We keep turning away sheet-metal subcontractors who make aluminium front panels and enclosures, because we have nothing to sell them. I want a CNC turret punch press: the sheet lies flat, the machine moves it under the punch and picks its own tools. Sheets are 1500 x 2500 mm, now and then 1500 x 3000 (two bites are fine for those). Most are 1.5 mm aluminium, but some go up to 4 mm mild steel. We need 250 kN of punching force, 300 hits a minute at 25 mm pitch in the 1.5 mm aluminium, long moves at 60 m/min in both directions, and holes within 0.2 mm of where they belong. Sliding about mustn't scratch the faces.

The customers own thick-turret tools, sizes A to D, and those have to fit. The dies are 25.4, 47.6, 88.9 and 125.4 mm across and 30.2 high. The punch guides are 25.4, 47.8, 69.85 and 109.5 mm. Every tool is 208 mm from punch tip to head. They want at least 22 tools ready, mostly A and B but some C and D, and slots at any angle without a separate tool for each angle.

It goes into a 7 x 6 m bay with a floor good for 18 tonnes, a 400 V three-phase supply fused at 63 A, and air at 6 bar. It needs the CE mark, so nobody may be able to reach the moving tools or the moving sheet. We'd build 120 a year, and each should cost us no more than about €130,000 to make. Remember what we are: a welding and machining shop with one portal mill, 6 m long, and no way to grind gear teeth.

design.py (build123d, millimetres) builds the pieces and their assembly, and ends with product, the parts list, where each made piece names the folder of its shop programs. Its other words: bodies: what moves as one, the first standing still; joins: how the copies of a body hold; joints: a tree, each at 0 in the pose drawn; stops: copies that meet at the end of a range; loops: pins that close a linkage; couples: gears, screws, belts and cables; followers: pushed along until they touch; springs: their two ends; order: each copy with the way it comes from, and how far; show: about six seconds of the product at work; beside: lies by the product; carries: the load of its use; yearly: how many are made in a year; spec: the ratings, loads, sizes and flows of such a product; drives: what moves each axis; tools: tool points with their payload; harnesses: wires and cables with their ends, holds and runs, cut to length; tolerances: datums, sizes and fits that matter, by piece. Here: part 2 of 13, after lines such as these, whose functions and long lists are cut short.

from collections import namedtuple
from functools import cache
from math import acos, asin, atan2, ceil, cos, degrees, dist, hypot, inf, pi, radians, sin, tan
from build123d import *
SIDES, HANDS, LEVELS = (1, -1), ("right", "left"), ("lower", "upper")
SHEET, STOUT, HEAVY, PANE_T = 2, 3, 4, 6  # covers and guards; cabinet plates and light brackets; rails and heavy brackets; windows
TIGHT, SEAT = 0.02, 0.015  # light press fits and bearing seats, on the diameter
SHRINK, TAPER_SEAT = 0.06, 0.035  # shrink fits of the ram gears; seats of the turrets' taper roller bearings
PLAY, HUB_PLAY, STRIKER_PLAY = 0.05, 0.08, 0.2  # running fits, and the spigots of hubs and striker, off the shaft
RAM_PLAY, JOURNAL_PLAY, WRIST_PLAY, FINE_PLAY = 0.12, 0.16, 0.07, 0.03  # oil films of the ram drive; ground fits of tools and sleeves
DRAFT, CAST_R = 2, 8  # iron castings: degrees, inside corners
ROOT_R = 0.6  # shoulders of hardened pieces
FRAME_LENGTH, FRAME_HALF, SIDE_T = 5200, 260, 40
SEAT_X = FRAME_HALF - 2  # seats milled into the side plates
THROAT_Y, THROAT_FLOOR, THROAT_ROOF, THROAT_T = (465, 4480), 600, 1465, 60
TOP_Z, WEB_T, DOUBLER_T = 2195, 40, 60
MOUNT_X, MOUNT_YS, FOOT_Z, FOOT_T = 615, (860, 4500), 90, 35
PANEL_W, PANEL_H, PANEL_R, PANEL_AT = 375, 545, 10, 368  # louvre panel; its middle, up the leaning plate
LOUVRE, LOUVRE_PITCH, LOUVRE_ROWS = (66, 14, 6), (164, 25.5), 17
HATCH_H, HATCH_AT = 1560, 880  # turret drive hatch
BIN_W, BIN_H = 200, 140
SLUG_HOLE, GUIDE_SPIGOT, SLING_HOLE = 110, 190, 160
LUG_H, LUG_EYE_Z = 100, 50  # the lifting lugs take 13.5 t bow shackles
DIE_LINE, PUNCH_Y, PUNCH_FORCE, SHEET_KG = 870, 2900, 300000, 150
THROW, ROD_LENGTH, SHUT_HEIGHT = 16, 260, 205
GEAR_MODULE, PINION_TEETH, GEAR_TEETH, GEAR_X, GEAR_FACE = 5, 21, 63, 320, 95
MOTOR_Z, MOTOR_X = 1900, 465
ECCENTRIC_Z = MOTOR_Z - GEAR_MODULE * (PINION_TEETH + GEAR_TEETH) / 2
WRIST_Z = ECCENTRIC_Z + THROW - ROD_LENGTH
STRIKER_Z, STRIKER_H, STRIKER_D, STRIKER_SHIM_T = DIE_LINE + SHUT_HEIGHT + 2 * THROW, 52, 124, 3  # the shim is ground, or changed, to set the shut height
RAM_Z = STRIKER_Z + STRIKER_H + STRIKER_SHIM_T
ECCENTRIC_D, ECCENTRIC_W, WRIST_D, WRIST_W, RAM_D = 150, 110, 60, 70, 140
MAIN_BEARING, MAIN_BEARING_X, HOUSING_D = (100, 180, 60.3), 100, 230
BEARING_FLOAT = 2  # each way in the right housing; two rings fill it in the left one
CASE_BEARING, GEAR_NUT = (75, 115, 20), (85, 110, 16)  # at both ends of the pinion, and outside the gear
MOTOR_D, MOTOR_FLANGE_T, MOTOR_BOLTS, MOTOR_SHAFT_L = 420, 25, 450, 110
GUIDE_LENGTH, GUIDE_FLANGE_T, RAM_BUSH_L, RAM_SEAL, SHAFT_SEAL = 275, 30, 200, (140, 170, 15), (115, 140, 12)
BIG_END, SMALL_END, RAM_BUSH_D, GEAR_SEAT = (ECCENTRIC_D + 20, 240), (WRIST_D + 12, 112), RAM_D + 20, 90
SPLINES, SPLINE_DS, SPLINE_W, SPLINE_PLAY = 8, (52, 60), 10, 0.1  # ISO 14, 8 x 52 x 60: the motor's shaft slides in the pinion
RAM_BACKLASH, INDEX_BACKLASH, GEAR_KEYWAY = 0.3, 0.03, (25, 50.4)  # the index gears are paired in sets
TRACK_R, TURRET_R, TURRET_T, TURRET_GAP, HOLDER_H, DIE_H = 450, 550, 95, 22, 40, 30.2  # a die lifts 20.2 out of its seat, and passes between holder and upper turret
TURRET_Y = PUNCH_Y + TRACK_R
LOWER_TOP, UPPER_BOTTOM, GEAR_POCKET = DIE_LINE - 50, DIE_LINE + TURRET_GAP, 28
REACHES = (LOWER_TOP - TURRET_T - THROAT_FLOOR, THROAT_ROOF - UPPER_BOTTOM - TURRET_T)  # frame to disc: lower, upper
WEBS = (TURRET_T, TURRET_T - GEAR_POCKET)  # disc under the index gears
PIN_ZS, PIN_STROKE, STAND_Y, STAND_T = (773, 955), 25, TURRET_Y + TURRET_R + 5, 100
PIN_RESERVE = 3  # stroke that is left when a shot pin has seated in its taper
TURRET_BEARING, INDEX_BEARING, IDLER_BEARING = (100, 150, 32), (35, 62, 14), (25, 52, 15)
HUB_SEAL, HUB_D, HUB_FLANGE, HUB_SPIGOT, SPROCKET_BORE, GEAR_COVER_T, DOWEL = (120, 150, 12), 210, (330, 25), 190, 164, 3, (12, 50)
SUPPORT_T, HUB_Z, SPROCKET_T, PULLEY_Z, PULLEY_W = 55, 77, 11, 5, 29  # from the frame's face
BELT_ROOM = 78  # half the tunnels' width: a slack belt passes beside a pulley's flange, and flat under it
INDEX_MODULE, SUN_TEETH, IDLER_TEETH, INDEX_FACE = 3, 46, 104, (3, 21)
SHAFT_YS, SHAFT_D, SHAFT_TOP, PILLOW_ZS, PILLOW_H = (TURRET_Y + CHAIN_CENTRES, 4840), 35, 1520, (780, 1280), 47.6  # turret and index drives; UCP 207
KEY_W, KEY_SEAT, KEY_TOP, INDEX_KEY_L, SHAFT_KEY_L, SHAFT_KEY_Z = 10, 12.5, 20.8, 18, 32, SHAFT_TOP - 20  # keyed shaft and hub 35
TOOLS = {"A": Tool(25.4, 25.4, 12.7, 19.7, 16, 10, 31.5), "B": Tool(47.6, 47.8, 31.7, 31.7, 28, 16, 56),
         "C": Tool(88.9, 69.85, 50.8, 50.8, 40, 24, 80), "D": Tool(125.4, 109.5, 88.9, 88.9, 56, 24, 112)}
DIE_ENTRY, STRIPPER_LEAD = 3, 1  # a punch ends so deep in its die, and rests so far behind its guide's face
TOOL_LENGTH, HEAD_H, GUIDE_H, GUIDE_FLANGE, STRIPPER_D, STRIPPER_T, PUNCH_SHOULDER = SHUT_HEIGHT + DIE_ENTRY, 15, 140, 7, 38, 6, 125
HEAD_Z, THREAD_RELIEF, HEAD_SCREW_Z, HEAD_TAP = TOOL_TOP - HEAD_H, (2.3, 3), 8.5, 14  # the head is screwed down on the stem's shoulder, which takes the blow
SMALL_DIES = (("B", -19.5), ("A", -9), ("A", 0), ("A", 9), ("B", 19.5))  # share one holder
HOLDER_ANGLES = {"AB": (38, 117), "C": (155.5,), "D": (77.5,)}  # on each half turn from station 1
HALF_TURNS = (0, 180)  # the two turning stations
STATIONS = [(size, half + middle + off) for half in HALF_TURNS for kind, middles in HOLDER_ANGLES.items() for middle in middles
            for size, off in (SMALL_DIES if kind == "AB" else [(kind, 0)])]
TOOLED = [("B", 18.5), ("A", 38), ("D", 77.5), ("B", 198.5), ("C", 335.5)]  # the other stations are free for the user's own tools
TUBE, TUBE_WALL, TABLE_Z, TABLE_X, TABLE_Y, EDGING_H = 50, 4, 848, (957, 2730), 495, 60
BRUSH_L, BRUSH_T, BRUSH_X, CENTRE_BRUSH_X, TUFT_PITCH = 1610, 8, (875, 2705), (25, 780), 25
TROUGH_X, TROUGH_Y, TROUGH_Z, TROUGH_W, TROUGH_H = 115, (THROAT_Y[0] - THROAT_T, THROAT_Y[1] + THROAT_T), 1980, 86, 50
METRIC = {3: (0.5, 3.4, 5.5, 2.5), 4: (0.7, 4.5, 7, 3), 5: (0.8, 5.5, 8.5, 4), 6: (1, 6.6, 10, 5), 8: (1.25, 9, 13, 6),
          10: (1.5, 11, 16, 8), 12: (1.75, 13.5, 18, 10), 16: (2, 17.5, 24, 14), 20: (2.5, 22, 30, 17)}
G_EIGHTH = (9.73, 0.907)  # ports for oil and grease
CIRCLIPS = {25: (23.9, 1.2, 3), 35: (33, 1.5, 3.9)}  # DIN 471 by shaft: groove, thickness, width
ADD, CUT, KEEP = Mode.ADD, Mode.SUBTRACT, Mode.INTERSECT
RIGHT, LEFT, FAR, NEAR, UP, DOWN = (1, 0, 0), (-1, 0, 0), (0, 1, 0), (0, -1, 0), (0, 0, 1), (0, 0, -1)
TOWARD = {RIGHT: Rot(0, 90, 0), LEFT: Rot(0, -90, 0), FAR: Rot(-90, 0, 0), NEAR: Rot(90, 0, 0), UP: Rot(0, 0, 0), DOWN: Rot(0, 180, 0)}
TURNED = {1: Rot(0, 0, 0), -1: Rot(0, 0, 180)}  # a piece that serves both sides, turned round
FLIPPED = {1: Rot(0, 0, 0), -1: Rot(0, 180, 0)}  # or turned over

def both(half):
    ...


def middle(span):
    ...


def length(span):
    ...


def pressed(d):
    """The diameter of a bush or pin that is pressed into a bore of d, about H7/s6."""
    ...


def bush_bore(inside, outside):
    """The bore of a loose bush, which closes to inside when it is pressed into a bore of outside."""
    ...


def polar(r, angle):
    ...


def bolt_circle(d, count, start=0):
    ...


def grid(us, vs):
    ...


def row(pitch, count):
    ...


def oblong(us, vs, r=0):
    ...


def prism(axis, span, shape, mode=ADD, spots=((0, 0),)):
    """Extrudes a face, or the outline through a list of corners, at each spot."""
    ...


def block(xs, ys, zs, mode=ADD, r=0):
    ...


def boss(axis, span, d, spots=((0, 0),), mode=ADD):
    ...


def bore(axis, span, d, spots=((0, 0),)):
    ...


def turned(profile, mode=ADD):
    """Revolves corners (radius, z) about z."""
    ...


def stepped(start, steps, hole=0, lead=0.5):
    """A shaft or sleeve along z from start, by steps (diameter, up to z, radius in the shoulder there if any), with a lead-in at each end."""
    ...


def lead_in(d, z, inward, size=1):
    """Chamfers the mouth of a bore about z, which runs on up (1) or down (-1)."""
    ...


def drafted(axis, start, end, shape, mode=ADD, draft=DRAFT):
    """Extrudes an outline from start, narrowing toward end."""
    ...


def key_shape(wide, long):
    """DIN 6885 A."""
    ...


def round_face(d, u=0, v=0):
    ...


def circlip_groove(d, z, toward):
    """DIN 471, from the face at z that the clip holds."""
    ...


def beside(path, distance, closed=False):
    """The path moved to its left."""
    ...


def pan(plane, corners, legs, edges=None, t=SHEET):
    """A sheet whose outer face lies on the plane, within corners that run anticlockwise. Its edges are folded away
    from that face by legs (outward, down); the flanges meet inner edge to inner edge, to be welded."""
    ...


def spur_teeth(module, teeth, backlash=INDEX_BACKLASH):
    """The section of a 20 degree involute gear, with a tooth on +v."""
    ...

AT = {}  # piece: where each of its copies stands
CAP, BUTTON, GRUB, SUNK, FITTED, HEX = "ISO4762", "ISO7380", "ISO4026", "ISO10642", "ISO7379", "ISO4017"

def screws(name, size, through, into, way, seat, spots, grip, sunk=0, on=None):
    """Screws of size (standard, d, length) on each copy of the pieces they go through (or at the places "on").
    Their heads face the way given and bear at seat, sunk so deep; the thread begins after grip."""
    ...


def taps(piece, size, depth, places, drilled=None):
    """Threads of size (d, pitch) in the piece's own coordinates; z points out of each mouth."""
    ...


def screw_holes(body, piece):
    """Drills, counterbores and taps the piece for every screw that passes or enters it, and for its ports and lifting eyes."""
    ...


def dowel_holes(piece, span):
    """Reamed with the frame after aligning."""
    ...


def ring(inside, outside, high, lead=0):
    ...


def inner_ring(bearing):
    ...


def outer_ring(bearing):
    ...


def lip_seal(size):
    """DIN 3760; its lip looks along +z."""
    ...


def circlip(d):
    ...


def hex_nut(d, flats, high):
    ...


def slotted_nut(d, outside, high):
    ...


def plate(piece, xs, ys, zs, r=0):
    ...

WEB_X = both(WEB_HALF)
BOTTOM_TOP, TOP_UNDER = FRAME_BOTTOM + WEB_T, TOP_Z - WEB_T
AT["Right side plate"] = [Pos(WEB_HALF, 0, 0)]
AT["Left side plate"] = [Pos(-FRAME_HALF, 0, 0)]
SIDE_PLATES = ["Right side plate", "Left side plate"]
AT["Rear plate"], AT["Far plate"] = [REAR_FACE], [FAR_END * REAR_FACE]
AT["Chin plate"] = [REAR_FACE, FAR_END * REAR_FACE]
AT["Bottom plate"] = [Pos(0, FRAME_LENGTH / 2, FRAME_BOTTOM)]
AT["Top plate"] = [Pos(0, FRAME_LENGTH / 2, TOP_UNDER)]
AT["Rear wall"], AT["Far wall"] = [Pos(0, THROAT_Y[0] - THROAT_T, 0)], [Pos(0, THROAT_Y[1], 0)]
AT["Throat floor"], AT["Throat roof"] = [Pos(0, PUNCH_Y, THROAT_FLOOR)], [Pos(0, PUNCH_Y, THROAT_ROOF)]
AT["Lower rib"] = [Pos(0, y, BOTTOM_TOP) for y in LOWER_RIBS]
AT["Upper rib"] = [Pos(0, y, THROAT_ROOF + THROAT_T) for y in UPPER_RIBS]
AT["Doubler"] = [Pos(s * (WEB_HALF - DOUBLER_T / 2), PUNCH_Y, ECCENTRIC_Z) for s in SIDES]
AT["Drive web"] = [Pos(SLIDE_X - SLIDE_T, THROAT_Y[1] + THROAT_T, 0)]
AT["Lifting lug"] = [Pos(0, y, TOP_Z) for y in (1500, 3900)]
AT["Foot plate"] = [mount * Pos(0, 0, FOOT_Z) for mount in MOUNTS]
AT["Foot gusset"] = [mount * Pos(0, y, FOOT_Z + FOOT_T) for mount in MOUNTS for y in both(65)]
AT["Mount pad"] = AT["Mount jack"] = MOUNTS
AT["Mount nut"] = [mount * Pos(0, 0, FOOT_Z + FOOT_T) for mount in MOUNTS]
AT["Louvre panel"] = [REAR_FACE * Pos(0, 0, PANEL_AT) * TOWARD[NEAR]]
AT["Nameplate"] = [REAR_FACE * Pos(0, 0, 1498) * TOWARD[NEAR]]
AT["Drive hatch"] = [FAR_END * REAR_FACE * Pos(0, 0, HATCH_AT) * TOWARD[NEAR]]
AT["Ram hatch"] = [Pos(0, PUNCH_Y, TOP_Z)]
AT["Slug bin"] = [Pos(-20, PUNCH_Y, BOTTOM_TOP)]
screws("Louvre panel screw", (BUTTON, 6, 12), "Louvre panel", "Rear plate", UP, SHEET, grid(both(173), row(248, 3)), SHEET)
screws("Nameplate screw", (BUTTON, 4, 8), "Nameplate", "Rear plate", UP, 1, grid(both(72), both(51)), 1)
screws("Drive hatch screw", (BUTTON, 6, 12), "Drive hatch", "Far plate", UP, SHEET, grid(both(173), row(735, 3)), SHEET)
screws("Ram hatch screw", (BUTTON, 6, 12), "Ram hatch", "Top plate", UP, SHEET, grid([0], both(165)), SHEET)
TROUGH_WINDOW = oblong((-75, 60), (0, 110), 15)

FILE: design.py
def rib(high, trough_z=None):
    with BuildPart() as body:
        block(WEB_X, both(WEB_T / 2), (0, high))
        bore("y", both(WEB_T), SLING_HOLE, [(0, high / 2)])
        if trough_z:
            prism("y", both(WEB_T), TROUGH_WINDOW, CUT, [(TROUGH_X, trough_z)])
    return body.part


def make_lower_rib():
    return rib(THROAT_FLOOR - THROAT_T - BOTTOM_TOP)


def make_upper_rib():
    return rib(TOP_UNDER - THROAT_ROOF - THROAT_T, TROUGH_Z - THROAT_ROOF - THROAT_T)


def make_doubler():
    with BuildPart() as body:
        block(both(DOUBLER_T / 2), both(280), (-165, 440))
        bore("x", both(DOUBLER_T), HOUSING_D)
    return body.part


def make_drive_web():
    return plate("Drive web", (-WEB_T, 0), (0, 420), (700, 1500))


def make_lifting_lug():
    with BuildPart() as lug:
        prism("x", both(25), [(-110, 0), (110, 0), (45, LUG_H, 40), (-45, LUG_H, 40)])
        bore("x", both(25), 42, [(0, LUG_EYE_Z)])
    return lug.part


def make_foot_plate():
    root = FRAME_HALF - MOUNT_X
    with BuildPart() as body:
        prism("z", (0, FOOT_T), [(root, -90), (70, -90, 20), (70, 90, 20), (root, 90)])
        bore("z", (0, FOOT_T), 26)
    return body.part


def make_foot_gusset():
    root = FRAME_HALF - MOUNT_X
    with BuildPart() as gusset:
        prism("y", both(10), [(root, 0), (-20, 0), (-20, 45), (root + 25, 270), (root, 270)])
    return gusset.part


def make_mount_pad():
    with BuildPart() as pad:
        turned([(0, 0), (98, 0), (98, 34, 14), (0, 34)])
    return pad.part


def make_mount_jack():
    with BuildPart() as jack:
        stepped(34, [(135, 52), (90, FOOT_Z), (24, 165)], lead=1)
    return jack.part


def make_mount_nut():
    return hex_nut(24, 36, 21.5)


def make_louvre_panel():
    long, wide, high = LOUVRE
    with BuildPart() as hood:
        prism("x", both(long / 2), [(-wide / 2, 0), (wide / 2, 0), (-wide / 2, high)])
        for s in SIDES:
            prism("y", both(wide), [(s * long / 2, 0), (s * long / 2, high), (s * (long / 2 - high), high)], CUT)
    spots = grid(row(LOUVRE_PITCH[0], 2), row(LOUVRE_PITCH[1], LOUVRE_ROWS))
    with BuildPart() as panel:
        block(both(PANEL_W / 2), both(PANEL_H / 2), (0, SHEET), r=PANEL_R)
        screw_holes(panel, "Louvre panel")
        with Locations(*[(x, y, SHEET) for x, y in spots]):
            add(hood.part)
        with Locations(*spots):
            add(hood.part, mode=CUT)
    return panel.part


def make_nameplate():
    return plate("Nameplate", both(79), both(58), (0, 1), 2)


def make_drive_hatch():
    return plate("Drive hatch", both(PANEL_W / 2), both(HATCH_H / 2), (0, SHEET), PANEL_R)


def make_ram_hatch():
    return plate("Ram hatch", both(140), both(180), (0, SHEET), PANEL_R)


def make_slug_bin():
    with BuildPart() as body:
        pan(Plane((0, 0, 0), RIGHT, DOWN), [p[:2] for p in oblong(both(240), both(BIN_W / 2))], [(0, BIN_H)])
        prism("x", (-241, -237), oblong(both(50), (BIN_H - 55, BIN_H - 25), 14), CUT)  # grip
    return body.part


# ---------------------------------------------------------------- Ram drive
CRANK = Pos(0, PUNCH_Y, ECCENTRIC_Z)
OUTWARD = [CRANK * TOWARD[RIGHT], CRANK * TOWARD[LEFT]]
RETAINER_X, RETAINER_T, RETAINER_D, RETAINER_BORE, SHAFT_END = SEAT_X + 25, 12, 304, 160, -248
BEARING_END, CASE_DEPTH, CASE_WALL, CASE_SPIGOT = MAIN_BEARING_X + MAIN_BEARING[2], MOTOR_X - SEAT_X, 25, 300
RAM_PIN_Z, RAM_FORK, STRIKER_SPIGOT = WRIST_Z - RAM_Z, WRIST_W + 0.2, 50
RAM_BUSH_Z, GUIDE_PLAN, GUIDE_COLLAR = RAM_SEAL[2] - GUIDE_LENGTH, oblong(both(145), both(140), 30), 250
FORK_Z, FORK_R, ECCENTRIC_HALF, NUT_END = RAM_PIN_Z - 70, 12, ECCENTRIC_W / 2 + 2, -BEARING_END - 22
GEAR_KEY_L, GEAR_KEY_SEAT, ANVIL_TOP, ANVIL_W, ANVIL_BORE = 80, 36, 170, 140, 100
SHIM_T, ANVIL_GAP, ANVIL_HALF = 3, 0.1, 150  # the shim is ground to the measured height of the lower turret, which settles on the anvil under a hit
ANVIL_H, ANVIL_FOOT = REACHES[0] - SHIM_T - ANVIL_GAP, 27
CASE_BEARING_XS, SPIGOT_DEPTH, PINION_HUB, PINION_ROOM = (SEAT_X - CASE_BEARING[2], MOTOR_X - CASE_WALL), 5, 84, 100
CASE_DOWELS = [(228, 30), (-228, -220)]  # from the motor's axis
# Oil comes to the guide and, by a hose, to the rod, which passes it on to the wrist pin. The main bearings and the gears run in grease.
ROD_PORT, GUIDE_PORT = Pos(0, 0, BIG_END[1] / 2 - 4), Pos(-102, 0, RAM_BUSH_Z + RAM_BUSH_L / 2) * TOWARD[LEFT]
HOUSING_PORT = Pos(-HOUSING_D / 2, 0, MAIN_BEARING_X + MAIN_BEARING[2] / 2 - SEAT_X) * TOWARD[LEFT]
CASE_PORTS = [Pos(110, 0, 194), Pos(60, 0, -394) * TOWARD[DOWN]]  # filler, drain
PORT_FACE, PLUG_FACE, PLUG_THREAD, OIL_WAY = 18, 28, (20, 1.5), 6
AT["Eccentric shaft"] = [OUTWARD[0] * TURNED[-1]]  # throw and keyway lie on its +x
AT["Connecting rod"] = [CRANK * Pos(0, 0, THROW)]
AT["Big end bush"] = [CRANK * Pos(-ECCENTRIC_W / 2, 0, THROW) * TOWARD[RIGHT]]
AT["Small end bush"] = [Pos(-WRIST_W / 2, PUNCH_Y, WRIST_Z) * TOWARD[RIGHT]]
AT["Wrist pin"] = [Pos(0, PUNCH_Y, WRIST_Z) * TOWARD[RIGHT]]
AT["Ram"], AT["Striker shim"], AT["Striker"] = ([Pos(0, PUNCH_Y, z)] for z in (RAM_Z, STRIKER_Z + STRIKER_H, STRIKER_Z))
AT["Ram guide"], AT["Ram bush"] = [Pos(0, PUNCH_Y, THROAT_ROOF)], [Pos(0, PUNCH_Y, THROAT_ROOF + RAM_BUSH_Z)]
AT["Ram seal"] = [Pos(0, PUNCH_Y, THROAT_ROOF - GUIDE_LENGTH)]
AT["Bearing housing"] = [side * Pos(0, 0, SEAT_X) * TURNED[s] for side, s in zip(OUTWARD, SIDES)]
AT["Grease nipple"] = [housing * HOUSING_PORT for housing in AT["Bearing housing"]]
AT["Shaft nut"] = [OUTWARD[1] * Pos(0, 0, BEARING_END)]
AT["Main bearing inner"] = AT["Main bearing outer"] = [side * Pos(0, 0, MAIN_BEARING_X) for side in OUTWARD]
AT["Bearing retainer"] = [side * Pos(0, 0, RETAINER_X) for side in OUTWARD]
AT["Shaft seal"] = [side * Pos(0, 0, MAIN_BEARING_X - 24) for side in OUTWARD]
AT["Gear spacer"] = [OUTWARD[0] * Pos(0, 0, BEARING_END)]
AT["Ram gear"] = [AT["Eccentric shaft"][0] * Pos(0, 0, GEAR_X)]
AT["Gear key"] = [CRANK * Pos(GEAR_X + GEAR_FACE / 2, 0, GEAR_KEY_SEAT)]
AT["Gear nut"] = [OUTWARD[0] * Pos(0, 0, GEAR_X + GEAR_FACE)]
AT["Locating ring"] = [OUTWARD[1] * Pos(0, 0, x) for x in (MAIN_BEARING_X - BEARING_FLOAT, BEARING_END)]
AT["Case bearing inner"] = AT["Case bearing outer"] = [Pos(x, PUNCH_Y, z) * TOWARD[RIGHT] for x, z in (*grid(CASE_BEARING_XS, [MOTOR_Z]), (CASE_BEARING_XS[1], ECCENTRIC_Z))]
AT["Ram pinion"] = [Pos(GEAR_X, PUNCH_Y, MOTOR_Z) * TOWARD[RIGHT] * TURNED[-1]]
AT["Gear case"] = [Pos(SEAT_X, PUNCH_Y, MOTOR_Z)]
AT["Case plug"] = [AT["Gear case"][0] * port for port in CASE_PORTS]
AT["Ram motor case"] = AT["Ram motor shaft"] = [Pos(MOTOR_X, PUNCH_Y, MOTOR_Z) * TOWARD[RIGHT]]
AT["Encoder plate"] = [OUTWARD[1] * Pos(0, 0, RETAINER_X + RETAINER_T)]
AT["Encoder case"] = AT["Encoder shaft"] = [OUTWARD[1] * Pos(0, 0, RETAINER_X + RETAINER_T + 3)]
AT["Encoder coupling"] = [OUTWARD[1] * Pos(0, 0, 2 - SHAFT_END)]
AT["Anvil shim"], AT["Anvil"] = [Pos(0, PUNCH_Y, THROAT_FLOOR)], [Pos(0, PUNCH_Y, THROAT_FLOOR + SHIM_T)]
screws("Ram guide screw", (CAP, 16, 55), "Ram guide", "Throat roof", DOWN, -GUIDE_FLANGE_T, grid(both(115), both(110)), GUIDE_FLANGE_T)
screws("Striker screw", (CAP, 10, 30), ["Striker", "Striker shim"], "Ram", DOWN, STRIKER_H - 9, bolt_circle(90, 4, 45), 9 + STRIKER_SHIM_T, sunk=11, on=AT["Striker"])
screws("Retainer screw", (CAP, 16, 60), ["Bearing retainer", "Bearing housing"], SIDE_PLATES, UP, RETAINER_T, bolt_circle(272, 4, 45), 37, on=AT["Bearing retainer"])
screws("Gear case screw", (CAP, 16, 50), "Gear case", "Right side plate", RIGHT, CASE_WALL, grid(both(228), (-340, -95, 150)), CASE_WALL, sunk=2)
screws("Ram motor screw", (CAP, 16, 50), "Ram motor case", "Gear case", UP, MOTOR_FLANGE_T, bolt_circle(MOTOR_BOLTS, 4, 45), MOTOR_FLANGE_T)
screws("Encoder plate screw", (CAP, 6, 12), "Encoder plate", "Bearing retainer", UP, 3, bolt_circle(200, 3), 3)
screws("Encoder screw", (CAP, 4, 10), "Encoder plate", "Encoder case", DOWN, 0, bolt_circle(48, 3), 3)
ANVIL_BOLTS = grid(both(125), [0])
screws("Anvil screw", (CAP, 16, 55), "Anvil", "Throat floor", UP, ANVIL_FOOT, ANVIL_BOLTS, ANVIL_FOOT + SHIM_T, sunk=2)
taps("Connecting rod", G_EIGHTH, 10, [ROD_PORT])
taps("Ram guide", G_EIGHTH, 10, [GUIDE_PORT], 25)
taps("Bearing housing", G_EIGHTH, 10, [HOUSING_PORT], 27)
taps("Gear case", PLUG_THREAD, 20, CASE_PORTS)


def spot_face(port, d):
    with Locations(port):
        Cylinder(d / 2, 12, align=(Align.CENTER, Align.CENTER, Align.MIN), mode=CUT)


def make_eccentric_shaft():
    seat, collar, nut, cheek = (MAIN_BEARING[0] + 2 * TIGHT) / 2, SHAFT_SEAL[0] / 2, NUT_END, ECCENTRIC_HALF
    gear = GEAR_X + GEAR_FACE
    with BuildPart() as eccentric:
        stepped(-cheek, [(ECCENTRIC_D - JOURNAL_PLAY, cheek)], lead=1)
    with BuildPart() as shaft:
        stepped(SHAFT_END - 14, [(10, SHAFT_END), (80, nut)])  # for the encoder's coupling
        stepped(nut, [(MAIN_BEARING[0], -BEARING_END - 3), (97, 2 - BEARING_END), (2 * seat, BEARING_END + 5), (MAIN_BEARING[0] - PLAY, GEAR_X - 3),
                      (GEAR_SEAT + SHRINK, gear - 1), (GEAR_NUT[0] - 3, gear + 3), (GEAR_NUT[0], gear + GEAR_NUT[2] + 2), (GEAR_NUT[0] - 3, CASE_BEARING_XS[1]),
                      (CASE_BEARING[0] + TIGHT, CASE_BEARING_XS[1] + CASE_BEARING[2])], lead=1.5)  # M100 x 2 at its left, M85 x 2 at its right
        boss("z", (nut - 1, nut), 80)
        turned([(0, -120), (seat, -120), (seat, -MAIN_BEARING_X, 2), (collar - 1, -MAIN_BEARING_X), (collar, 3 - MAIN_BEARING_X),
                (collar, MAIN_BEARING_X - 3), (collar - 1, MAIN_BEARING_X), (seat, MAIN_BEARING_X, 2), (seat, 120), (0, 120)])
        with Locations((THROW, 0)):
            add(eccentric.part)
        prism("x", (GEAR_KEY_SEAT, GEAR_SEAT), key_shape(GEAR_KEYWAY[0], GEAR_KEY_L), CUT, [(0, GEAR_X + GEAR_FACE / 2)])  # key 25 x 14
        screw_holes(shaft, "Eccentric shaft")
    return shaft.part


def rod_casting():
    """Parted at x = 0; the bosses' faces are machined."""
    with BuildPart() as rod:
        for s in SIDES:
            drafted("x", 0, s * ECCENTRIC_W / 2, round_face(BIG_END[1]))
            drafted("x", 0, s * WRIST_W / 2, round_face(SMALL_END[1], 0, -ROD_LENGTH))
            drafted("x", 0, s * 25, [(-70, 0), (-36, -ROD_LENGTH), (36, -ROD_LENGTH), (70, 0)])
        fillet([edge for face in rod.faces().filter_by(Axis.X) if abs(face.center().X) < 26 for edge in face.edges().filter_by(GeomType.CIRCLE)], CAST_R)
    return rod.part


def make_connecting_rod():
    with BuildPart() as rod:
        add(rod_casting())
        bore("x", both(ECCENTRIC_W), BIG_END[0])
        bore("x", both(WRIST_W), SMALL_END[0], [(0, -ROD_LENGTH)])
        spot_face(ROD_PORT, BIG_END[1])
        screw_holes(rod, "Connecting rod")
        bore("z", (-ROD_LENGTH, BIG_END[1] / 2), OIL_WAY)
    return rod.part


def oiled_bush(inside, outside, long, onward=False):
    with BuildPart() as bush:
        stepped(0, [(pressed(outside), long)], bush_bore(inside, outside), 1)
        bore("z", (long / 2 - 5, long / 2 + 5), inside + 3)  # oil groove
        bore("x", (-outside, outside * onward), OIL_WAY, [(0, long / 2)])
    return bush.part


def make_big_end_bush():
    return oiled_bush(ECCENTRIC_D, BIG_END[0], ECCENTRIC_W, onward=True)


def make_small_end_bush():
    return oiled_bush(pressed(WRIST_D) + WRIST_PLAY, SMALL_END[0], WRIST_W)


def make_ram_bush():
    return oiled_bush(RAM_D, RAM_BUSH_D, RAM_BUSH_L)


def make_ram_seal():
    return lip_seal((RAM_D - RAM_PLAY, *RAM_SEAL[1:]))


def make_wrist_pin():
    with BuildPart() as pin:
        stepped(-62, [(pressed(WRIST_D), 62)], lead=1.5)
    return pin.part


def make_ram():
    with BuildPart() as ram:
        stepped(0, [(RAM_D - RAM_PLAY, RAM_PIN_Z + 55)], lead=2)
        prism("y", both(RAM_D), oblong(both(RAM_FORK / 2), (FORK_Z, RAM_PIN_Z + 70), FORK_R), CUT)
        bore("x", both(RAM_D), WRIST_D, [(0, RAM_PIN_Z)])
        bore("z", (0, 8), STRIKER_SPIGOT)
        lead_in(STRIKER_SPIGOT, 0, 1)
        screw_holes(ram, "Ram")
    return ram.part


def make_striker_shim():
    with BuildPart() as shim:
        stepped(0, [(STRIKER_D, STRIKER_SHIM_T)], STRIKER_SPIGOT + 1, 0)
        screw_holes(shim, "Striker shim")
    return shim.part


def make_striker():
    rim = STRIKER_D / 2
    with BuildPart() as striker:
        turned([(0, 0), (24, 0), (26, 2), (26, STRIKER_H - 20, 8), (rim - 1, STRIKER_H - 20), (rim, STRIKER_H - 19), (rim, STRIKER_H - 1), (rim - 1, STRIKER_H), (0, STRIKER_H)])
        stepped(STRIKER_H - 2, [(STRIKER_SPIGOT - STRIKER_PLAY, STRIKER_H + STRIKER_SHIM_T + 6)], lead=1)
        screw_holes(striker, "Striker")
    return striker.part


def guide_casting():
    """Parted at the flange's face."""
    under = -GUIDE_FLANGE_T - 3
    with BuildPart() as guide:
        drafted("z", 0, -GUIDE_FLANGE_T, GUIDE_PLAN)
        turned([(0, -GUIDE_LENGTH), (100, -GUIDE_LENGTH), (108, under, 12), (GUIDE_COLLAR / 2, under), (GUIDE_COLLAR / 2, -GUIDE_FLANGE_T), (0, -GUIDE_FLANGE_T)])
    return guide.part


def make_ram_guide():
    with BuildPart() as guide:
        add(guide_casting())
        stepped(-2, [(GUIDE_SPIGOT - 0.04, 15)], lead=1.5)
        bore("z", (-GUIDE_LENGTH, 15), RAM_D + 10)
        bore("z", (-GUIDE_LENGTH, RAM_BUSH_Z + RAM_BUSH_L), RAM_BUSH_D)
        bore("z", (-GUIDE_LENGTH, RAM_BUSH_Z), RAM_SEAL[1])
        lead_in(RAM_SEAL[1], -GUIDE_LENGTH, 1)
        spot_face(GUIDE_PORT, PORT_FACE)
        screw_holes(guide, "Ram guide")
    return guide.part


def make_bearing_housing():
    seat, face = MAIN_BEARING_X - BEARING_FLOAT - SEAT_X, RETAINER_X - SEAT_X
    with BuildPart() as housing:
        stepped(seat - 22, [(HOUSING_D - 0.03, 0), (RETAINER_D, face)], SHAFT_SEAL[1], 1.5)
        bore("z", (seat - 6, seat), 165)
        bore("z", (seat, face), MAIN_BEARING[1])
        lead_in(MAIN_BEARING[1], face, -1, 1.5)
        screw_holes(housing, "Bearing housing")
    return housing.part


def make_main_bearing_inner():
    return inner_ring(MAIN_BEARING)


def make_main_bearing_outer():
    return outer_ring(MAIN_BEARING)


def make_locating_ring():
    return ring(165, MAIN_BEARING[1] - 0.1, BEARING_FLOAT)


def make_case_bearing_inner():
    return inner_ring(CASE_BEARING)


def make_case_bearing_outer():
    return outer_ring(CASE_BEARING)


def make_shaft_seal():
    return lip_seal(SHAFT_SEAL)


def make_shaft_nut():
    return slotted_nut(MAIN_BEARING[0], 125, 18)


def make_bearing_retainer():
    with BuildPart() as retainer:
        stepped(BEARING_END + BEARING_FLOAT - RETAINER_X, [(MAIN_BEARING[1] - 0.1, 0), (RETAINER_D, RETAINER_T)], RETAINER_BORE, 1)
        screw_holes(retainer, "Bearing retainer")
    return retainer.part


def make_gear_spacer():
    return ring(MAIN_BEARING[0] + 0.2, 118, GEAR_X - BEARING_END, 0.5)


def bored_gear(teeth, face, span, hole):
    """A ram drive gear, with a tooth on +x."""
    prism("z", face, Rot(0, 0, -90) * spur_teeth(GEAR_MODULE, teeth, RAM_BACKLASH))
    bore("z", span, hole)
    for z, inward in zip(span, SIDES):
        lead_in(hole, z, inward)


def spline_star(play=0):
    """The corners of the splines, whose flanks run on inward until they meet."""
    tip, half = (SPLINE_DS[1] - play) / 2, (SPLINE_W - play) / 2
    tooth = [(tip, -half), (tip, half), (half / tan(pi / SPLINES), half)]
    return [polar(hypot(u, v), degrees(atan2(v, u)) + 360 * k / SPLINES) for k in range(SPLINES) for u, v in tooth]


def make_ram_gear():
    with BuildPart() as gear:
        bored_gear(GEAR_TEETH, (0, GEAR_FACE), (0, GEAR_FACE), GEAR_SEAT)
        block((0, GEAR_KEYWAY[1]), both(GEAR_KEYWAY[0] / 2), (0, GEAR_FACE), CUT)  # key 25 x 14
        bore("z", (0, GEAR_FACE), 50, bolt_circle(200, 6, 30))
    return gear.part


def make_gear_key():
    return plate("Gear key", both(GEAR_KEY_L / 2), both(12.5), (0, 14), 12.5)


def make_gear_nut():
    return slotted_nut(*GEAR_NUT)


PINION_FACE, PINION_SEATS = (-2, GEAR_FACE + 3), [(x - GEAR_X, x - GEAR_X + CASE_BEARING[2]) for x in CASE_BEARING_XS]


def make_ram_pinion():
    """A quill in two bearings of its own; the motor's splined shaft slides into it, in the case's grease, and gives only torque."""
    (start, inner), (outer, finish), seat = *PINION_SEATS, CASE_BEARING[0] + TIGHT
    with BuildPart() as pinion:
        stepped(start, [(seat, inner, ROOT_R), (PINION_HUB, outer, ROOT_R), (seat, finish)], lead=1)
        bored_gear(PINION_TEETH, PINION_FACE, (start, finish), SPLINE_DS[0])
        prism("z", (start, finish), spline_star(), CUT)
    return pinion.part


def case_shell():
    """Parted at the flange's face."""
    with BuildPart() as shell:
        drafted("x", 0, CASE_DEPTH, oblong(both(200), (-398, 200), 60))
        drafted("x", 0, CASE_WALL + 2, oblong(both(255), (-404, 206), 40))
        fillet(shell.faces().filter_by(Axis.X).sort_by(Axis.X)[1].inner_wires()[0].edges(), 5)
    return shell.part


def case_hollow():
    with BuildPart() as hollow:
        drafted("x", 0, CASE_DEPTH - CASE_WALL, oblong(both(183), (-382, 183), 44))
        fillet(hollow.faces().sort_by(Axis.X)[-1].edges(), CAST_R)
    return hollow.part


def make_gear_case():
    with BuildPart() as case:
        add(case_shell())
        add(case_hollow(), mode=CUT)
        bore("x", (CASE_DEPTH - SPIGOT_DEPTH, CASE_DEPTH), CASE_SPIGOT)  # for the motor
        bore("x", (0, CASE_DEPTH), CASE_BEARING[1] - SEAT)  # for the pinion, and for a sling
        bore("x", (0, CASE_DEPTH - CASE_WALL + CASE_BEARING[2] + 1), CASE_BEARING[1] - SEAT, [(0, ECCENTRIC_Z - MOTOR_Z)])
        bore("x", (0, CASE_WALL + 2), DOWEL[0], CASE_DOWELS)
        for port in CASE_PORTS:
            spot_face(port, PLUG_FACE)
        screw_holes(case, "Gear case")
    return case.part


def make_case_plug():
    with BuildPart() as plug:
        stepped(-14, [(PLUG_THREAD[0], 0), (25, 4)])
        prism("z", (-3.5, 4), bolt_circle(10 / cos(pi / 6), 6), CUT)
    return plug.part


def make_ram_motor_case():
    """A torque motor with a rotor of about 300 x 210."""
    r = MOTOR_D / 2
    with BuildPart() as case:
        block(both(r), both(r), (0, MOTOR_FLANGE_T), r=60)
        stepped(0.5 - SPIGOT_DEPTH, [(CASE_SPIGOT - PLAY, 0), (MOTOR_D - 30, 310), (260, 350), (320, 415)], lead=1)  # spigot, stator, brake, fan cowl
        with Locations((0, 0, 180)), PolarLocations(r - 10, 24, 7.5):
            Box(20, 8, 250)  # fins
        block((-r - 55, 30 - r), both(60), (32, 200))  # terminal box
        bore("z", (-SPIGOT_DEPTH, 80), 70)
        bore("z", (70 - PLAY, 80), 80)  # its own bearing locates the rotor
        bore("z", (-SPIGOT_DEPTH, -2), PINION_ROOM)
        screw_holes(case, "Ram motor case")
    return case.part


def make_ram_motor_shaft():
    with BuildPart() as shaft:
        stepped(-MOTOR_SHAFT_L, [(SPLINE_DS[0] - SPLINE_PLAY, 0), (70 - PLAY, 70), (80 - PLAY, 80)], lead=1)
        prism("z", (5 - MOTOR_SHAFT_L, 0), spline_star(SPLINE_PLAY))
    return shaft.part


def make_encoder_plate():
    with BuildPart() as body:
        stepped(0, [(220, 3)], 36.1, 0)  # encoder 58 mount
        bore("z", (0, 3), 40, bolt_circle(115, 3, 60))  # reach the coupling's screws
        screw_holes(body, "Encoder plate")
    return body.part


def make_encoder_coupling():
    with BuildPart() as coupling:
        stepped(0, [(25, 10), (20, 20), (25, 30)], 10)
    return coupling.part


def make_encoder_case():
    with BuildPart() as case:
        stepped(-10, [(36, 0), (58, 50)])
        bore("z", (-10, 20), 10 + PLAY)
        screw_holes(case, "Encoder case")
    return case.part


def make_encoder_shaft():
    with BuildPart() as shaft:
        stepped(-30, [(10, 20)])
    return shaft.part


def make_anvil_shim():
    with BuildPart() as shim:
        block(both(ANVIL_HALF), both(ANVIL_W / 2), (0, SHIM_T), r=3)
        bore("z", (0, SHIM_T), middle((ANVIL_BORE, SLUG_HOLE)))
        bore("z", (0, SHIM_T), METRIC[16][1], ANVIL_BOLTS)
    return shim.part


def make_anvil():
    side = [(ANVIL_HALF, 0), (ANVIL_HALF, ANVIL_FOOT + 2, 4), (95, ANVIL_FOOT + 2, 10), (95, ANVIL_H - 4), (ANVIL_TOP / 2, ANVIL_H)]
    with BuildPart() as anvil:
        prism("y", both(ANVIL_W / 2), side + [(-p[0], *p[1:]) for p in side[::-1]])
        bore("z", (0, ANVIL_H), ANVIL_BORE)  # slugs; takes a sling
        screw_holes(anvil, "Anvil")
    return anvil.part


# ---------------------------------------------------------------- Turrets and tools
# Lists of two run lower, upper. Angles count anticlockwise from station 1, which stands under the ram.
TURRET = Pos(0, TURRET_Y, 0)
ROOTS = [TURRET * Pos(0, 0, THROAT_FLOOR), TURRET * Pos(0, 0, THROAT_ROOF) * TOWARD[DOWN]]  # z runs from the frame to the sheet
TIPS = [reach + web for reach, web in zip(REACHES, WEBS)]
GEAR_FACES = [root * Pos(0, 0, tip) for root, tip in zip(ROOTS, TIPS)]
NUT_H, SLEEVE_D, SLEEVE_THREAD, SLEEVE_BUSH_D, SLEEVE_BUSH_L, KEY_Z = 18, 80, 75, 100, 53, 75
SLEEVE_SHOULDER = SLEEVE_BUSH_L + 0.15  # the nut seats here, which leaves the sleeve its end play
SLEEVE_NUT_H, SLEEVE_JOURNAL = WEBS[1] - SLEEVE_SHOULDER, SLEEVE_D - FINE_PLAY  # H6/g5
CHAIN_Z, BRUSH_POSTS = HUB_Z - SPROCKET_T / 2, grid(both(250), both(125))
HOLDER_RS = {"AB": (388, 486), "C": (370, 515), "D": (350, 535)}
HOLDER_SPANS = {"AB": 51, "C": 22, "D": 26}
HOLDERS = {kind: f"Die holder {kind}" for kind in HOLDER_ANGLES}
HUB_END, CLIP_END, STUD_DEPTH, LOCATING_BUSH = HUB_Z - HUB_SEAL[2] - 2, INDEX_FACE[1] + 3.5, 42, (32, 20)
STUD_COLLAR_D, STUD_SINK = 32, length(INDEX_FACE) - IDLER_BEARING[2]
SLEEVE_POCKET, IDLER_POCKET, DIE_SCREW_Z, DIE_KEYWAY, PUNCH_KEYWAY = 154, 328, DIE_LINE - 22, (8.04, 3), (6.04, 4.6)  # keyways: wide, deep
DIE_PIN_SLOT = (6.04, 6, 15)  # for a shaped die's pin: wide, beyond the seat, deep

BELT_TUNNEL, TUNNEL_H, POST_BORE, POST_PAD, HUB_BORE, IDLER_BORE = oblong(both(BELT_ROOM), both(360), 54), 36, 52, 170, 138, 46
GUIDE_SLOT = oblong(both(PUNCH_KEYWAY[0] / 2), (KEY_Z - 16, KEY_Z + 4), PUNCH_KEYWAY[0] / 2)  # for the punch's key
DIE_KEY_SLOT = oblong(both(DIE_KEYWAY[0] / 2), (-DIE_KEYWAY[0], DIE_SCREW_Z - DIE_LINE + DIE_H + 6), DIE_KEYWAY[0] / 2)
DIE_LAND, POINT_ZS, POINT_BLEND = DIE_ENTRY, (STRIPPER_LEAD, 22), 2  # the punch pushes each slug out of the land
BUSH_TAPER, PIN_TAPER = ((10, 0.5), (7.5, 20)), ((10.13, 64.5 + PIN_RESERVE), (7.95, 81.5 + PIN_RESERVE))  # radius, z
GEAR_COVER = [(s * x, s * y, r) for s in SIDES for x, y, r in ((90, -537, 60), (90, -400, 40), (182, -305, 20), (182, 305, 20), (90, 400, 40), (90, 537, 60))]
HUB_PORTS = [Pos(0, HUB_FLANGE[0] / 2, reach - HUB_FLANGE[1] / 2 + 2) * TOWARD[FAR] for reach in REACHES]


def on_track(angle, r=TRACK_R):
    return polar(r, angle - 90)


def station(angle, z):
    return TURRET * Rot(0, 0, angle) * Pos(0, -TRACK_R, z)


def angles(size):
    return [angle for kind, angle in STATIONS if kind == size]


def holder_dies(kind):
    return SMALL_DIES if kind == "AB" else [(kind, 0)]


def keyway_to(size):
    return TOOLS[size].guide / 2 + PUNCH_KEYWAY[1]


def outer_bearing_z(level):
    return TIPS[level] - 4 - NUT_H - TURRET_BEARING[2]


ALL_ANGLES = [*HALF_TURNS, *(angle for _, angle in STATIONS)]
AT["Lower support"], AT["Upper support"] = AT["Lower hub"], AT["Upper hub"] = [ROOTS[0]], [ROOTS[1]]
AT["Lower turret"], AT["Upper turret"] = [TURRET * Pos(0, 0, LOWER_TOP - TURRET_T)], [TURRET * Pos(0, 0, UPPER_BOTTOM)]
AT["Turret bearing inner"] = AT["Turret bearing outer"] = [root * Pos(0, 0, z) for level, root in enumerate(ROOTS) for z in (HUB_Z, outer_bearing_z(level))]
AT["Turret nut"] = [face * Pos(0, 0, -4 - NUT_H) for face in GEAR_FACES]
AT["Hub seal"] = [root * Pos(0, 0, HUB_END) for root in ROOTS]
AT["Grease nipple"] += [root * port for root, port in zip(ROOTS, HUB_PORTS)]
AT["Dowel"] = [Pos(x, y, 0) * root * Pos(0, 0, -DOWEL[1] / 2) for root in ROOTS for x, y in grid(both(160), [-225]) + grid(both(135), [STAND_Y + STAND_T / 2 - TURRET_Y])]
AT["Dowel"] += [AT["Gear case"][0] * Pos(-DOWEL[1] / 2, *spot) * TOWARD[RIGHT] for spot in CASE_DOWELS]
AT["Gear cover"] = AT["Upper turret"]
AT["Turret sprocket"] = [root * Pos(0, 0, HUB_Z - SPROCKET_T) for root in ROOTS]
AT["Locating bush"] = [TURRET * Rot(0, 0, angle) * Pos(0, -TURRET_R, z) * TOWARD[FAR] for z in PIN_ZS for angle in ALL_ANGLES]
AT["Lower index shaft"], AT["Upper index shaft"] = [ROOTS[0]], [ROOTS[1]]
AT["Index bearing inner"] = AT["Index bearing outer"] = [root * Pos(0, 0, z) for root, tip in zip(ROOTS, TIPS) for z in (TUNNEL_H, tip - 16)]
AT["Sun gear"] = GEAR_FACES
INDEX_KEY_ZS = [(PULLEY_Z + PULLEY_W / 2, tip + 10) for tip in TIPS]
AT["Index key"] = [root * Pos(0, KEY_SEAT, z) * TOWARD[FAR] for root, zs in zip(ROOTS, INDEX_KEY_ZS) for z in zs]
# Each idler hangs on its bearing by the shoulder in its bore: the lower ones are turned over, and their studs are sunk.
LOWER_IDLERS, UPPER_IDLERS = ([face * Pos(*on_track(angle, TRACK_R / 2)) for angle in HALF_TURNS] for face in GEAR_FACES)
AT["Idler stud"] = [spot * Pos(0, 0, -STUD_SINK) for spot in LOWER_IDLERS] + UPPER_IDLERS
AT["Idler gear"] = [seat * Rot(0, 0, 180 / IDLER_TEETH) for seat in [spot * Pos(0, 0, sum(INDEX_FACE)) * FLIPPED[-1] for spot in LOWER_IDLERS] + UPPER_IDLERS]
AT["Idler bearing inner"] = AT["Idler bearing outer"] = [stud * Pos(0, 0, INDEX_FACE[1] - IDLER_BEARING[2]) for stud in AT["Idler stud"]]
AT["Idler circlip"] = [stud * Pos(0, 0, INDEX_FACE[1]) for stud in AT["Idler stud"]]
AT["Shaft circlip"] = [root * Pos(0, 0, z) for root, tip in zip(ROOTS, TIPS) for z in (TUNNEL_H - CIRCLIPS[SHAFT_D][1], tip + INDEX_FACE[1])]
AT["Sleeve bush"] = [face * Rot(0, 0, angle) * Pos(0, -TRACK_R) for face in GEAR_FACES for angle in HALF_TURNS]
AT["Die sleeve"], AT["Punch sleeve"] = AT["Sleeve bush"][:2], AT["Sleeve bush"][2:]
AT["Sleeve nut"] = [bush * Pos(0, 0, -WEBS[1]) for bush in AT["Sleeve bush"]]
AT["Turret brush"] = [TURRET * Pos(0, 0, TABLE_Z)]
for size in TOOLS:
    plain, turning = [angle for kind, angle in TOOLED if kind == size], list(HALF_TURNS) * (size == "B")
    AT[f"Guide bush {size}"] = [station(angle, UPPER_BOTTOM) * Rot(0, 0, 90) for angle in angles(size)]  # keyways point to the hub
    AT[f"Guide {size}"] = AT[f"Punch {size}"] = [station(angle, UPPER_BOTTOM) for angle in plain]
    AT[f"Die {size}"] = [station(angle, DIE_LINE - DIE_H) for angle in plain]
    AT[f"Lifter spring {size}"] = [station(angle, UPPER_BOTTOM + TURRET_T) for angle in turning + plain]
    AT[f"Stripping spring {size}"] = [station(angle, UPPER_BOTTOM + GUIDE_H) for angle in turning + plain]
    AT[f"Punch head {size}"] = [station(angle, UPPER_BOTTOM + HEAD_Z) for angle in turning + plain]
AT["Slot guide"] = AT["Slot stripper"] = AT["Slot punch"] = [station(angle, UPPER_BOTTOM) for angle in HALF_TURNS]
AT["Slot die"] = [station(angle, DIE_LINE - DIE_H) for angle in HALF_TURNS]
AT["Punch key"] = [tool * Pos(0, 4, KEY_Z) * TOWARD[FAR] for tool in AT["Slot punch"]]
for kind, holder in HOLDERS.items():
    AT[holder] = [station(half + angle, LOWER_TOP) for half in HALF_TURNS for angle in HOLDER_ANGLES[kind]]
screws("Hub screw", (CAP, 16, 50), ["Lower hub", "Upper hub"], ["Lower turret", "Upper turret"], DOWN, -HUB_FLANGE[1], bolt_circle(280, 4, 45), HUB_FLANGE[1],
       on=[root * Pos(0, 0, reach) for root, reach in zip(ROOTS, REACHES)])
screws("Sprocket screw", (CAP, 8, 25), "Turret sprocket", ["Lower hub", "Upper hub"], DOWN, 0, bolt_circle(186, 4), SPROCKET_T)
screws("Support screw", (CAP, 16, 50), ["Lower support", "Upper support"], ["Throat floor", "Throat roof"], UP, 28, grid(both(110), both(265)), 28, sunk=27)
screws("Die holder screw", (FITTED, 10, 56), list(HOLDERS.values()), "Lower turret", UP, HOLDER_H - 16, [(0, 0)], HOLDER_H - 16, sunk=16,
       on=[TURRET * Pos(*on_track(half + angle + s * 0.28 * HOLDER_SPANS[kind], HOLDER_RS[kind][0] + 18), LOWER_TOP)
           for kind in HOLDERS for half in HALF_TURNS for angle in HOLDER_ANGLES[kind] for s in SIDES])
screws("Die screw", (GRUB, 8, 12), [], [], NEAR, -12, [(0, 0)], 0,
       on=[station(angle, DIE_SCREW_Z) * Pos(0, DIE_KEYWAY[1] * (angle in HALF_TURNS) - (TOOLS[size].die - TIGHT) / 2) for size, angle in [("B", a) for a in HALF_TURNS] + TOOLED])
screws("Head screw", (GRUB, 6, 8), [], [], NEAR, -8, [(0, HEAD_SCREW_Z)], 0,
       on=[station(angle, UPPER_BOTTOM + HEAD_Z) * Pos(0, -TOOLS[size].thread / 2) for size, angle in [("B", a) for a in HALF_TURNS] + TOOLED])
screws("Gear cover screw", (SUNK, 4, 12), "Gear cover", "Upper turret", DOWN, 0, grid(both(166), both(290)), GEAR_COVER_T)
screws("Turret brush screw", (CAP, 6, 45), "Turret brush", "Lower turret", UP, BRUSH_T, BRUSH_POSTS, TABLE_Z + BRUSH_T - LOWER_TOP, on=AT["Turret brush"])
for size, tool in TOOLS.items():  # a set screw locks each head
    wall = min(HEAD_TAP, (tool.head - tool.thread) / 2)
    taps(f"Punch head {size}", (6, 1), wall + 1.5, [Pos(0, -tool.thread / 2 - wall, HEAD_SCREW_Z) * TOWARD[NEAR]])
for level, name in enumerate(("Lower", "Upper")):
    taps(f"{name} turret", (16, 2), 30, [Pos(x, y, TURRET_T) for x, y in grid(both(210), both(210))])  # lifting eyes
    taps(f"{name} support", (12, 1.75), 22, [Pos(x, 0, SUPPORT_T) for x in both(160)])
    taps(f"{name} hub", G_EIGHTH, 10, [HUB_PORTS[level]], 98)
for piece, rim, dies in [("Die sleeve", TRACK_R + SLEEVE_D / 2, [("B", 0)]), *((HOLDERS[kind], HOLDER_RS[kind][1], holder_dies(kind)) for kind in HOLDERS)]:
    for size, angle in dies:  # the dies' set screws
        taps(piece, (8, 1.25), rim - TRACK_R - TOOLS[size].die / 2 + 2, [Pos(0, TRACK_R) * Rot(0, 0, angle) * Pos(0, -rim, DIE_SCREW_Z - LOWER_TOP) * TOWARD[NEAR]])


def support_base():
    """As cast, parted at its underside."""
    with BuildPart() as base:
        drafted("z", 0, SUPPORT_T, oblong(both(200), both(300), 60))
        fillet(base.faces().sort_by(Axis.Z)[-1].edges(), 5)
    return base.part


def support(piece, level):
    tip, (hole, _, wide) = TIPS[level] - 2, TURRET_BEARING
    with BuildPart() as body:
        add(support_base())
        turned([(0, SUPPORT_T), (POST_PAD / 2, SUPPORT_T), (POST_PAD / 2, SUPPORT_T + 2), (HUB_SEAL[0] / 2, SUPPORT_T + 2, 4), (HUB_SEAL[0] / 2, HUB_Z - 5), (57, HUB_Z), (0, HUB_Z)])
        stepped(SUPPORT_T, [(hole + TAPER_SEAT, HUB_Z + wide), (hole - 1, outer_bearing_z(level)), (hole + TAPER_SEAT, tip - NUT_H - 4), (97, tip - NUT_H), (hole, tip)], lead=1.5)  # M100 x 2 at its tip
        prism("z", (0, TUNNEL_H), BELT_TUNNEL, CUT)
        bore("z", (0, tip), POST_BORE)
        bore("z", (TUNNEL_H, TUNNEL_H + INDEX_BEARING[2]), INDEX_BEARING[1] - SEAT)
        bore("z", (tip - INDEX_BEARING[2], tip), INDEX_BEARING[1] - SEAT)
        dowel_holes(piece, (0, SUPPORT_T))
        screw_holes(body, piece)
    return body.part


def make_lower_support():
    return support("Lower support", 0)


def make_upper_support():
    return support("Upper support", 1)


def hub(piece, level):
    reach, seat, (_, outside, wide), (flange_d, flange_t) = REACHES[level], outer_bearing_z(level), TURRET_BEARING, HUB_FLANGE
    with BuildPart() as body:
        stepped(HUB_END, [(SPROCKET_BORE - PLAY, HUB_Z), (HUB_SPIGOT - HUB_PLAY, seat + wide)], lead=1)
        turned([(0, HUB_Z), (HUB_D / 2, HUB_Z), (HUB_D / 2, reach - flange_t, CAST_R), (flange_d / 2, reach - flange_t), (flange_d / 2, reach), (0, reach)])
        bore("z", (HUB_END, seat + wide), HUB_BORE)
        bore("z", (HUB_END, HUB_Z + wide), outside - TAPER_SEAT)
        bore("z", (seat, seat + wide), outside - TAPER_SEAT)
        for z, inward in ((HUB_END, 1), (seat + wide, -1)):
            lead_in(outside - TAPER_SEAT, z, inward)
        screw_holes(body, piece)
    return body.part


def make_hub_seal():
    return lip_seal(HUB_SEAL)


def make_lower_hub():
    return hub("Lower hub", 0)


def make_upper_hub():
    return hub("Upper hub", 1)


def rim_bores(pin_z):
    return [Rot(0, 0, angle) * Pos(0, -TURRET_R, pin_z) * TOWARD[FAR] for angle in ALL_ANGLES]


def turret_disc(pin_z):
    stepped(0, [(2 * TURRET_R, TURRET_T)], HUB_SPIGOT, 2)
    with Locations(*rim_bores(pin_z)):
        Cylinder(LOCATING_BUSH[0] / 2, 2 * LOCATING_BUSH[1], mode=CUT)


def make_lower_turret():
    with BuildPart() as disc:
        turret_disc(PIN_ZS[0] - LOWER_TOP + TURRET_T)
        for size, tool in TOOLS.items():
            bore("z", (0, TURRET_T), round(tool.point + 4), [on_track(angle) for angle in angles(size)])  # slugs
        bore("z", (0, TURRET_T), SLEEVE_BUSH_D, [on_track(angle) for angle in HALF_TURNS])
        for d, deep in ((25, STUD_SINK + STUD_DEPTH), (STUD_COLLAR_D + 2, STUD_SINK)):  # the idlers' studs
            bore("z", (TURRET_T - deep, TURRET_T), d, [on_track(angle, TRACK_R / 2) for angle in HALF_TURNS])
        screw_holes(disc, "Lower turret")
    return disc.part


def bush_d(size):
    return round(TOOLS[size].guide + 14)


def make_upper_turret():
    with BuildPart() as disc:
        turret_disc(PIN_ZS[1] - UPPER_BOTTOM)
        for size in TOOLS:
            bore("z", (0, TURRET_T), bush_d(size), [on_track(angle) for angle in angles(size)])
        bore("z", (0, TURRET_T), SLEEVE_BUSH_D, [on_track(angle) for angle in HALF_TURNS])
        bore("z", (0, GEAR_POCKET), SLEEVE_POCKET, [on_track(angle) for angle in HALF_TURNS])  # the sleeves' gears
        bore("z", (0, GEAR_POCKET), IDLER_POCKET, [on_track(angle, TRACK_R / 2) for angle in HALF_TURNS])  # idlers
        bore("z", (0, GEAR_POCKET + STUD_DEPTH), 25, [on_track(angle, TRACK_R / 2) for angle in HALF_TURNS])
        prism("z", (0, GEAR_COVER_T), GEAR_COVER, CUT)
        screw_holes(disc, "Upper turret")
    return disc.part


def make_gear_cover():
    with BuildPart() as cover:
        prism("z", (0, GEAR_COVER_T), [(*corner, r) for corner, (_, _, r) in zip(beside(GEAR_COVER, 0.5, closed=True), GEAR_COVER)])
        bore("z", (0, GEAR_COVER_T), SLEEVE_D + 2, [on_track(angle) for angle in HALF_TURNS])
        screw_holes(cover, "Gear cover")
    return cover.part


def make_turret_bearing_inner():
    return inner_ring(TURRET_BEARING)


def make_turret_bearing_outer():
    return outer_ring(TURRET_BEARING)


def make_turret_nut():
    return slotted_nut(100, 130, NUT_H)


def make_locating_bush():
    r, long = pressed(LOCATING_BUSH[0]) / 2, LOCATING_BUSH[1]
    with BuildPart() as bush:
        turned([BUSH_TAPER[0], (r, 0.5), (r, long - 1), (r - 0.5, long), BUSH_TAPER[1]])
    return bush.part


def index_shaft(level):
    tip = TIPS[level]
    with BuildPart() as shaft:
        stepped(PULLEY_Z, [(SHAFT_D + SEAT, TUNNEL_H + INDEX_BEARING[2]), (42, tip - 16), (SHAFT_D + SEAT, tip + CLIP_END)], lead=0.5)
        circlip_groove(SHAFT_D, 36, -1)
        circlip_groove(SHAFT_D, tip + INDEX_FACE[1], 1)
        prism("y", (KEY_SEAT, KEY_TOP), key_shape(KEY_W, INDEX_KEY_L), CUT, grid([0], INDEX_KEY_ZS[level]))
    return shaft.part


def make_shaft_circlip():
    return circlip(SHAFT_D)


def make_idler_circlip():
    return circlip(IDLER_BEARING[0])


def make_index_key():
    return plate("Index key", both(KEY_W / 2), both(INDEX_KEY_L / 2), (0, 8), KEY_W / 2)


def make_lower_index_shaft():
    return index_shaft(0)


def make_upper_index_shaft():
    return index_shaft(1)


def make_index_bearing_inner():
    return inner_ring(INDEX_BEARING)


def make_index_bearing_outer():
    return outer_ring(INDEX_BEARING)


def make_sun_gear():
    with BuildPart() as gear:
        prism("z", INDEX_FACE, spur_teeth(INDEX_MODULE, SUN_TEETH))
        boss("z", (-2, INDEX_FACE[0]), 41)
        bore("z", (-2, INDEX_FACE[1]), SHAFT_D)
        block(both(5), (0, KEY_TOP), (-2, INDEX_FACE[1]), CUT)
    return gear.part


def make_idler_gear():
    with BuildPart() as gear:
        prism("z", INDEX_FACE, spur_teeth(INDEX_MODULE, IDLER_TEETH))
        bore("z", INDEX_FACE, IDLER_BORE)
        bore("z", (INDEX_FACE[1] - IDLER_BEARING[2], INDEX_FACE[1]), IDLER_BEARING[1] - SEAT)
        bore("z", INDEX_FACE, 70, bolt_circle(180, 6))
    return gear.part


def make_idler_stud():
    with BuildPart() as stud:
        stepped(2 - STUD_DEPTH, [(pressed(25), 0), (STUD_COLLAR_D, INDEX_FACE[1] - IDLER_BEARING[2]), (IDLER_BEARING[0] + SEAT, CLIP_END)])
        circlip_groove(IDLER_BEARING[0], INDEX_FACE[1], 1)
    return stud.part


def make_idler_bearing_inner():
    return inner_ring(IDLER_BEARING)


def make_idler_bearing_outer():
    return outer_ring(IDLER_BEARING)
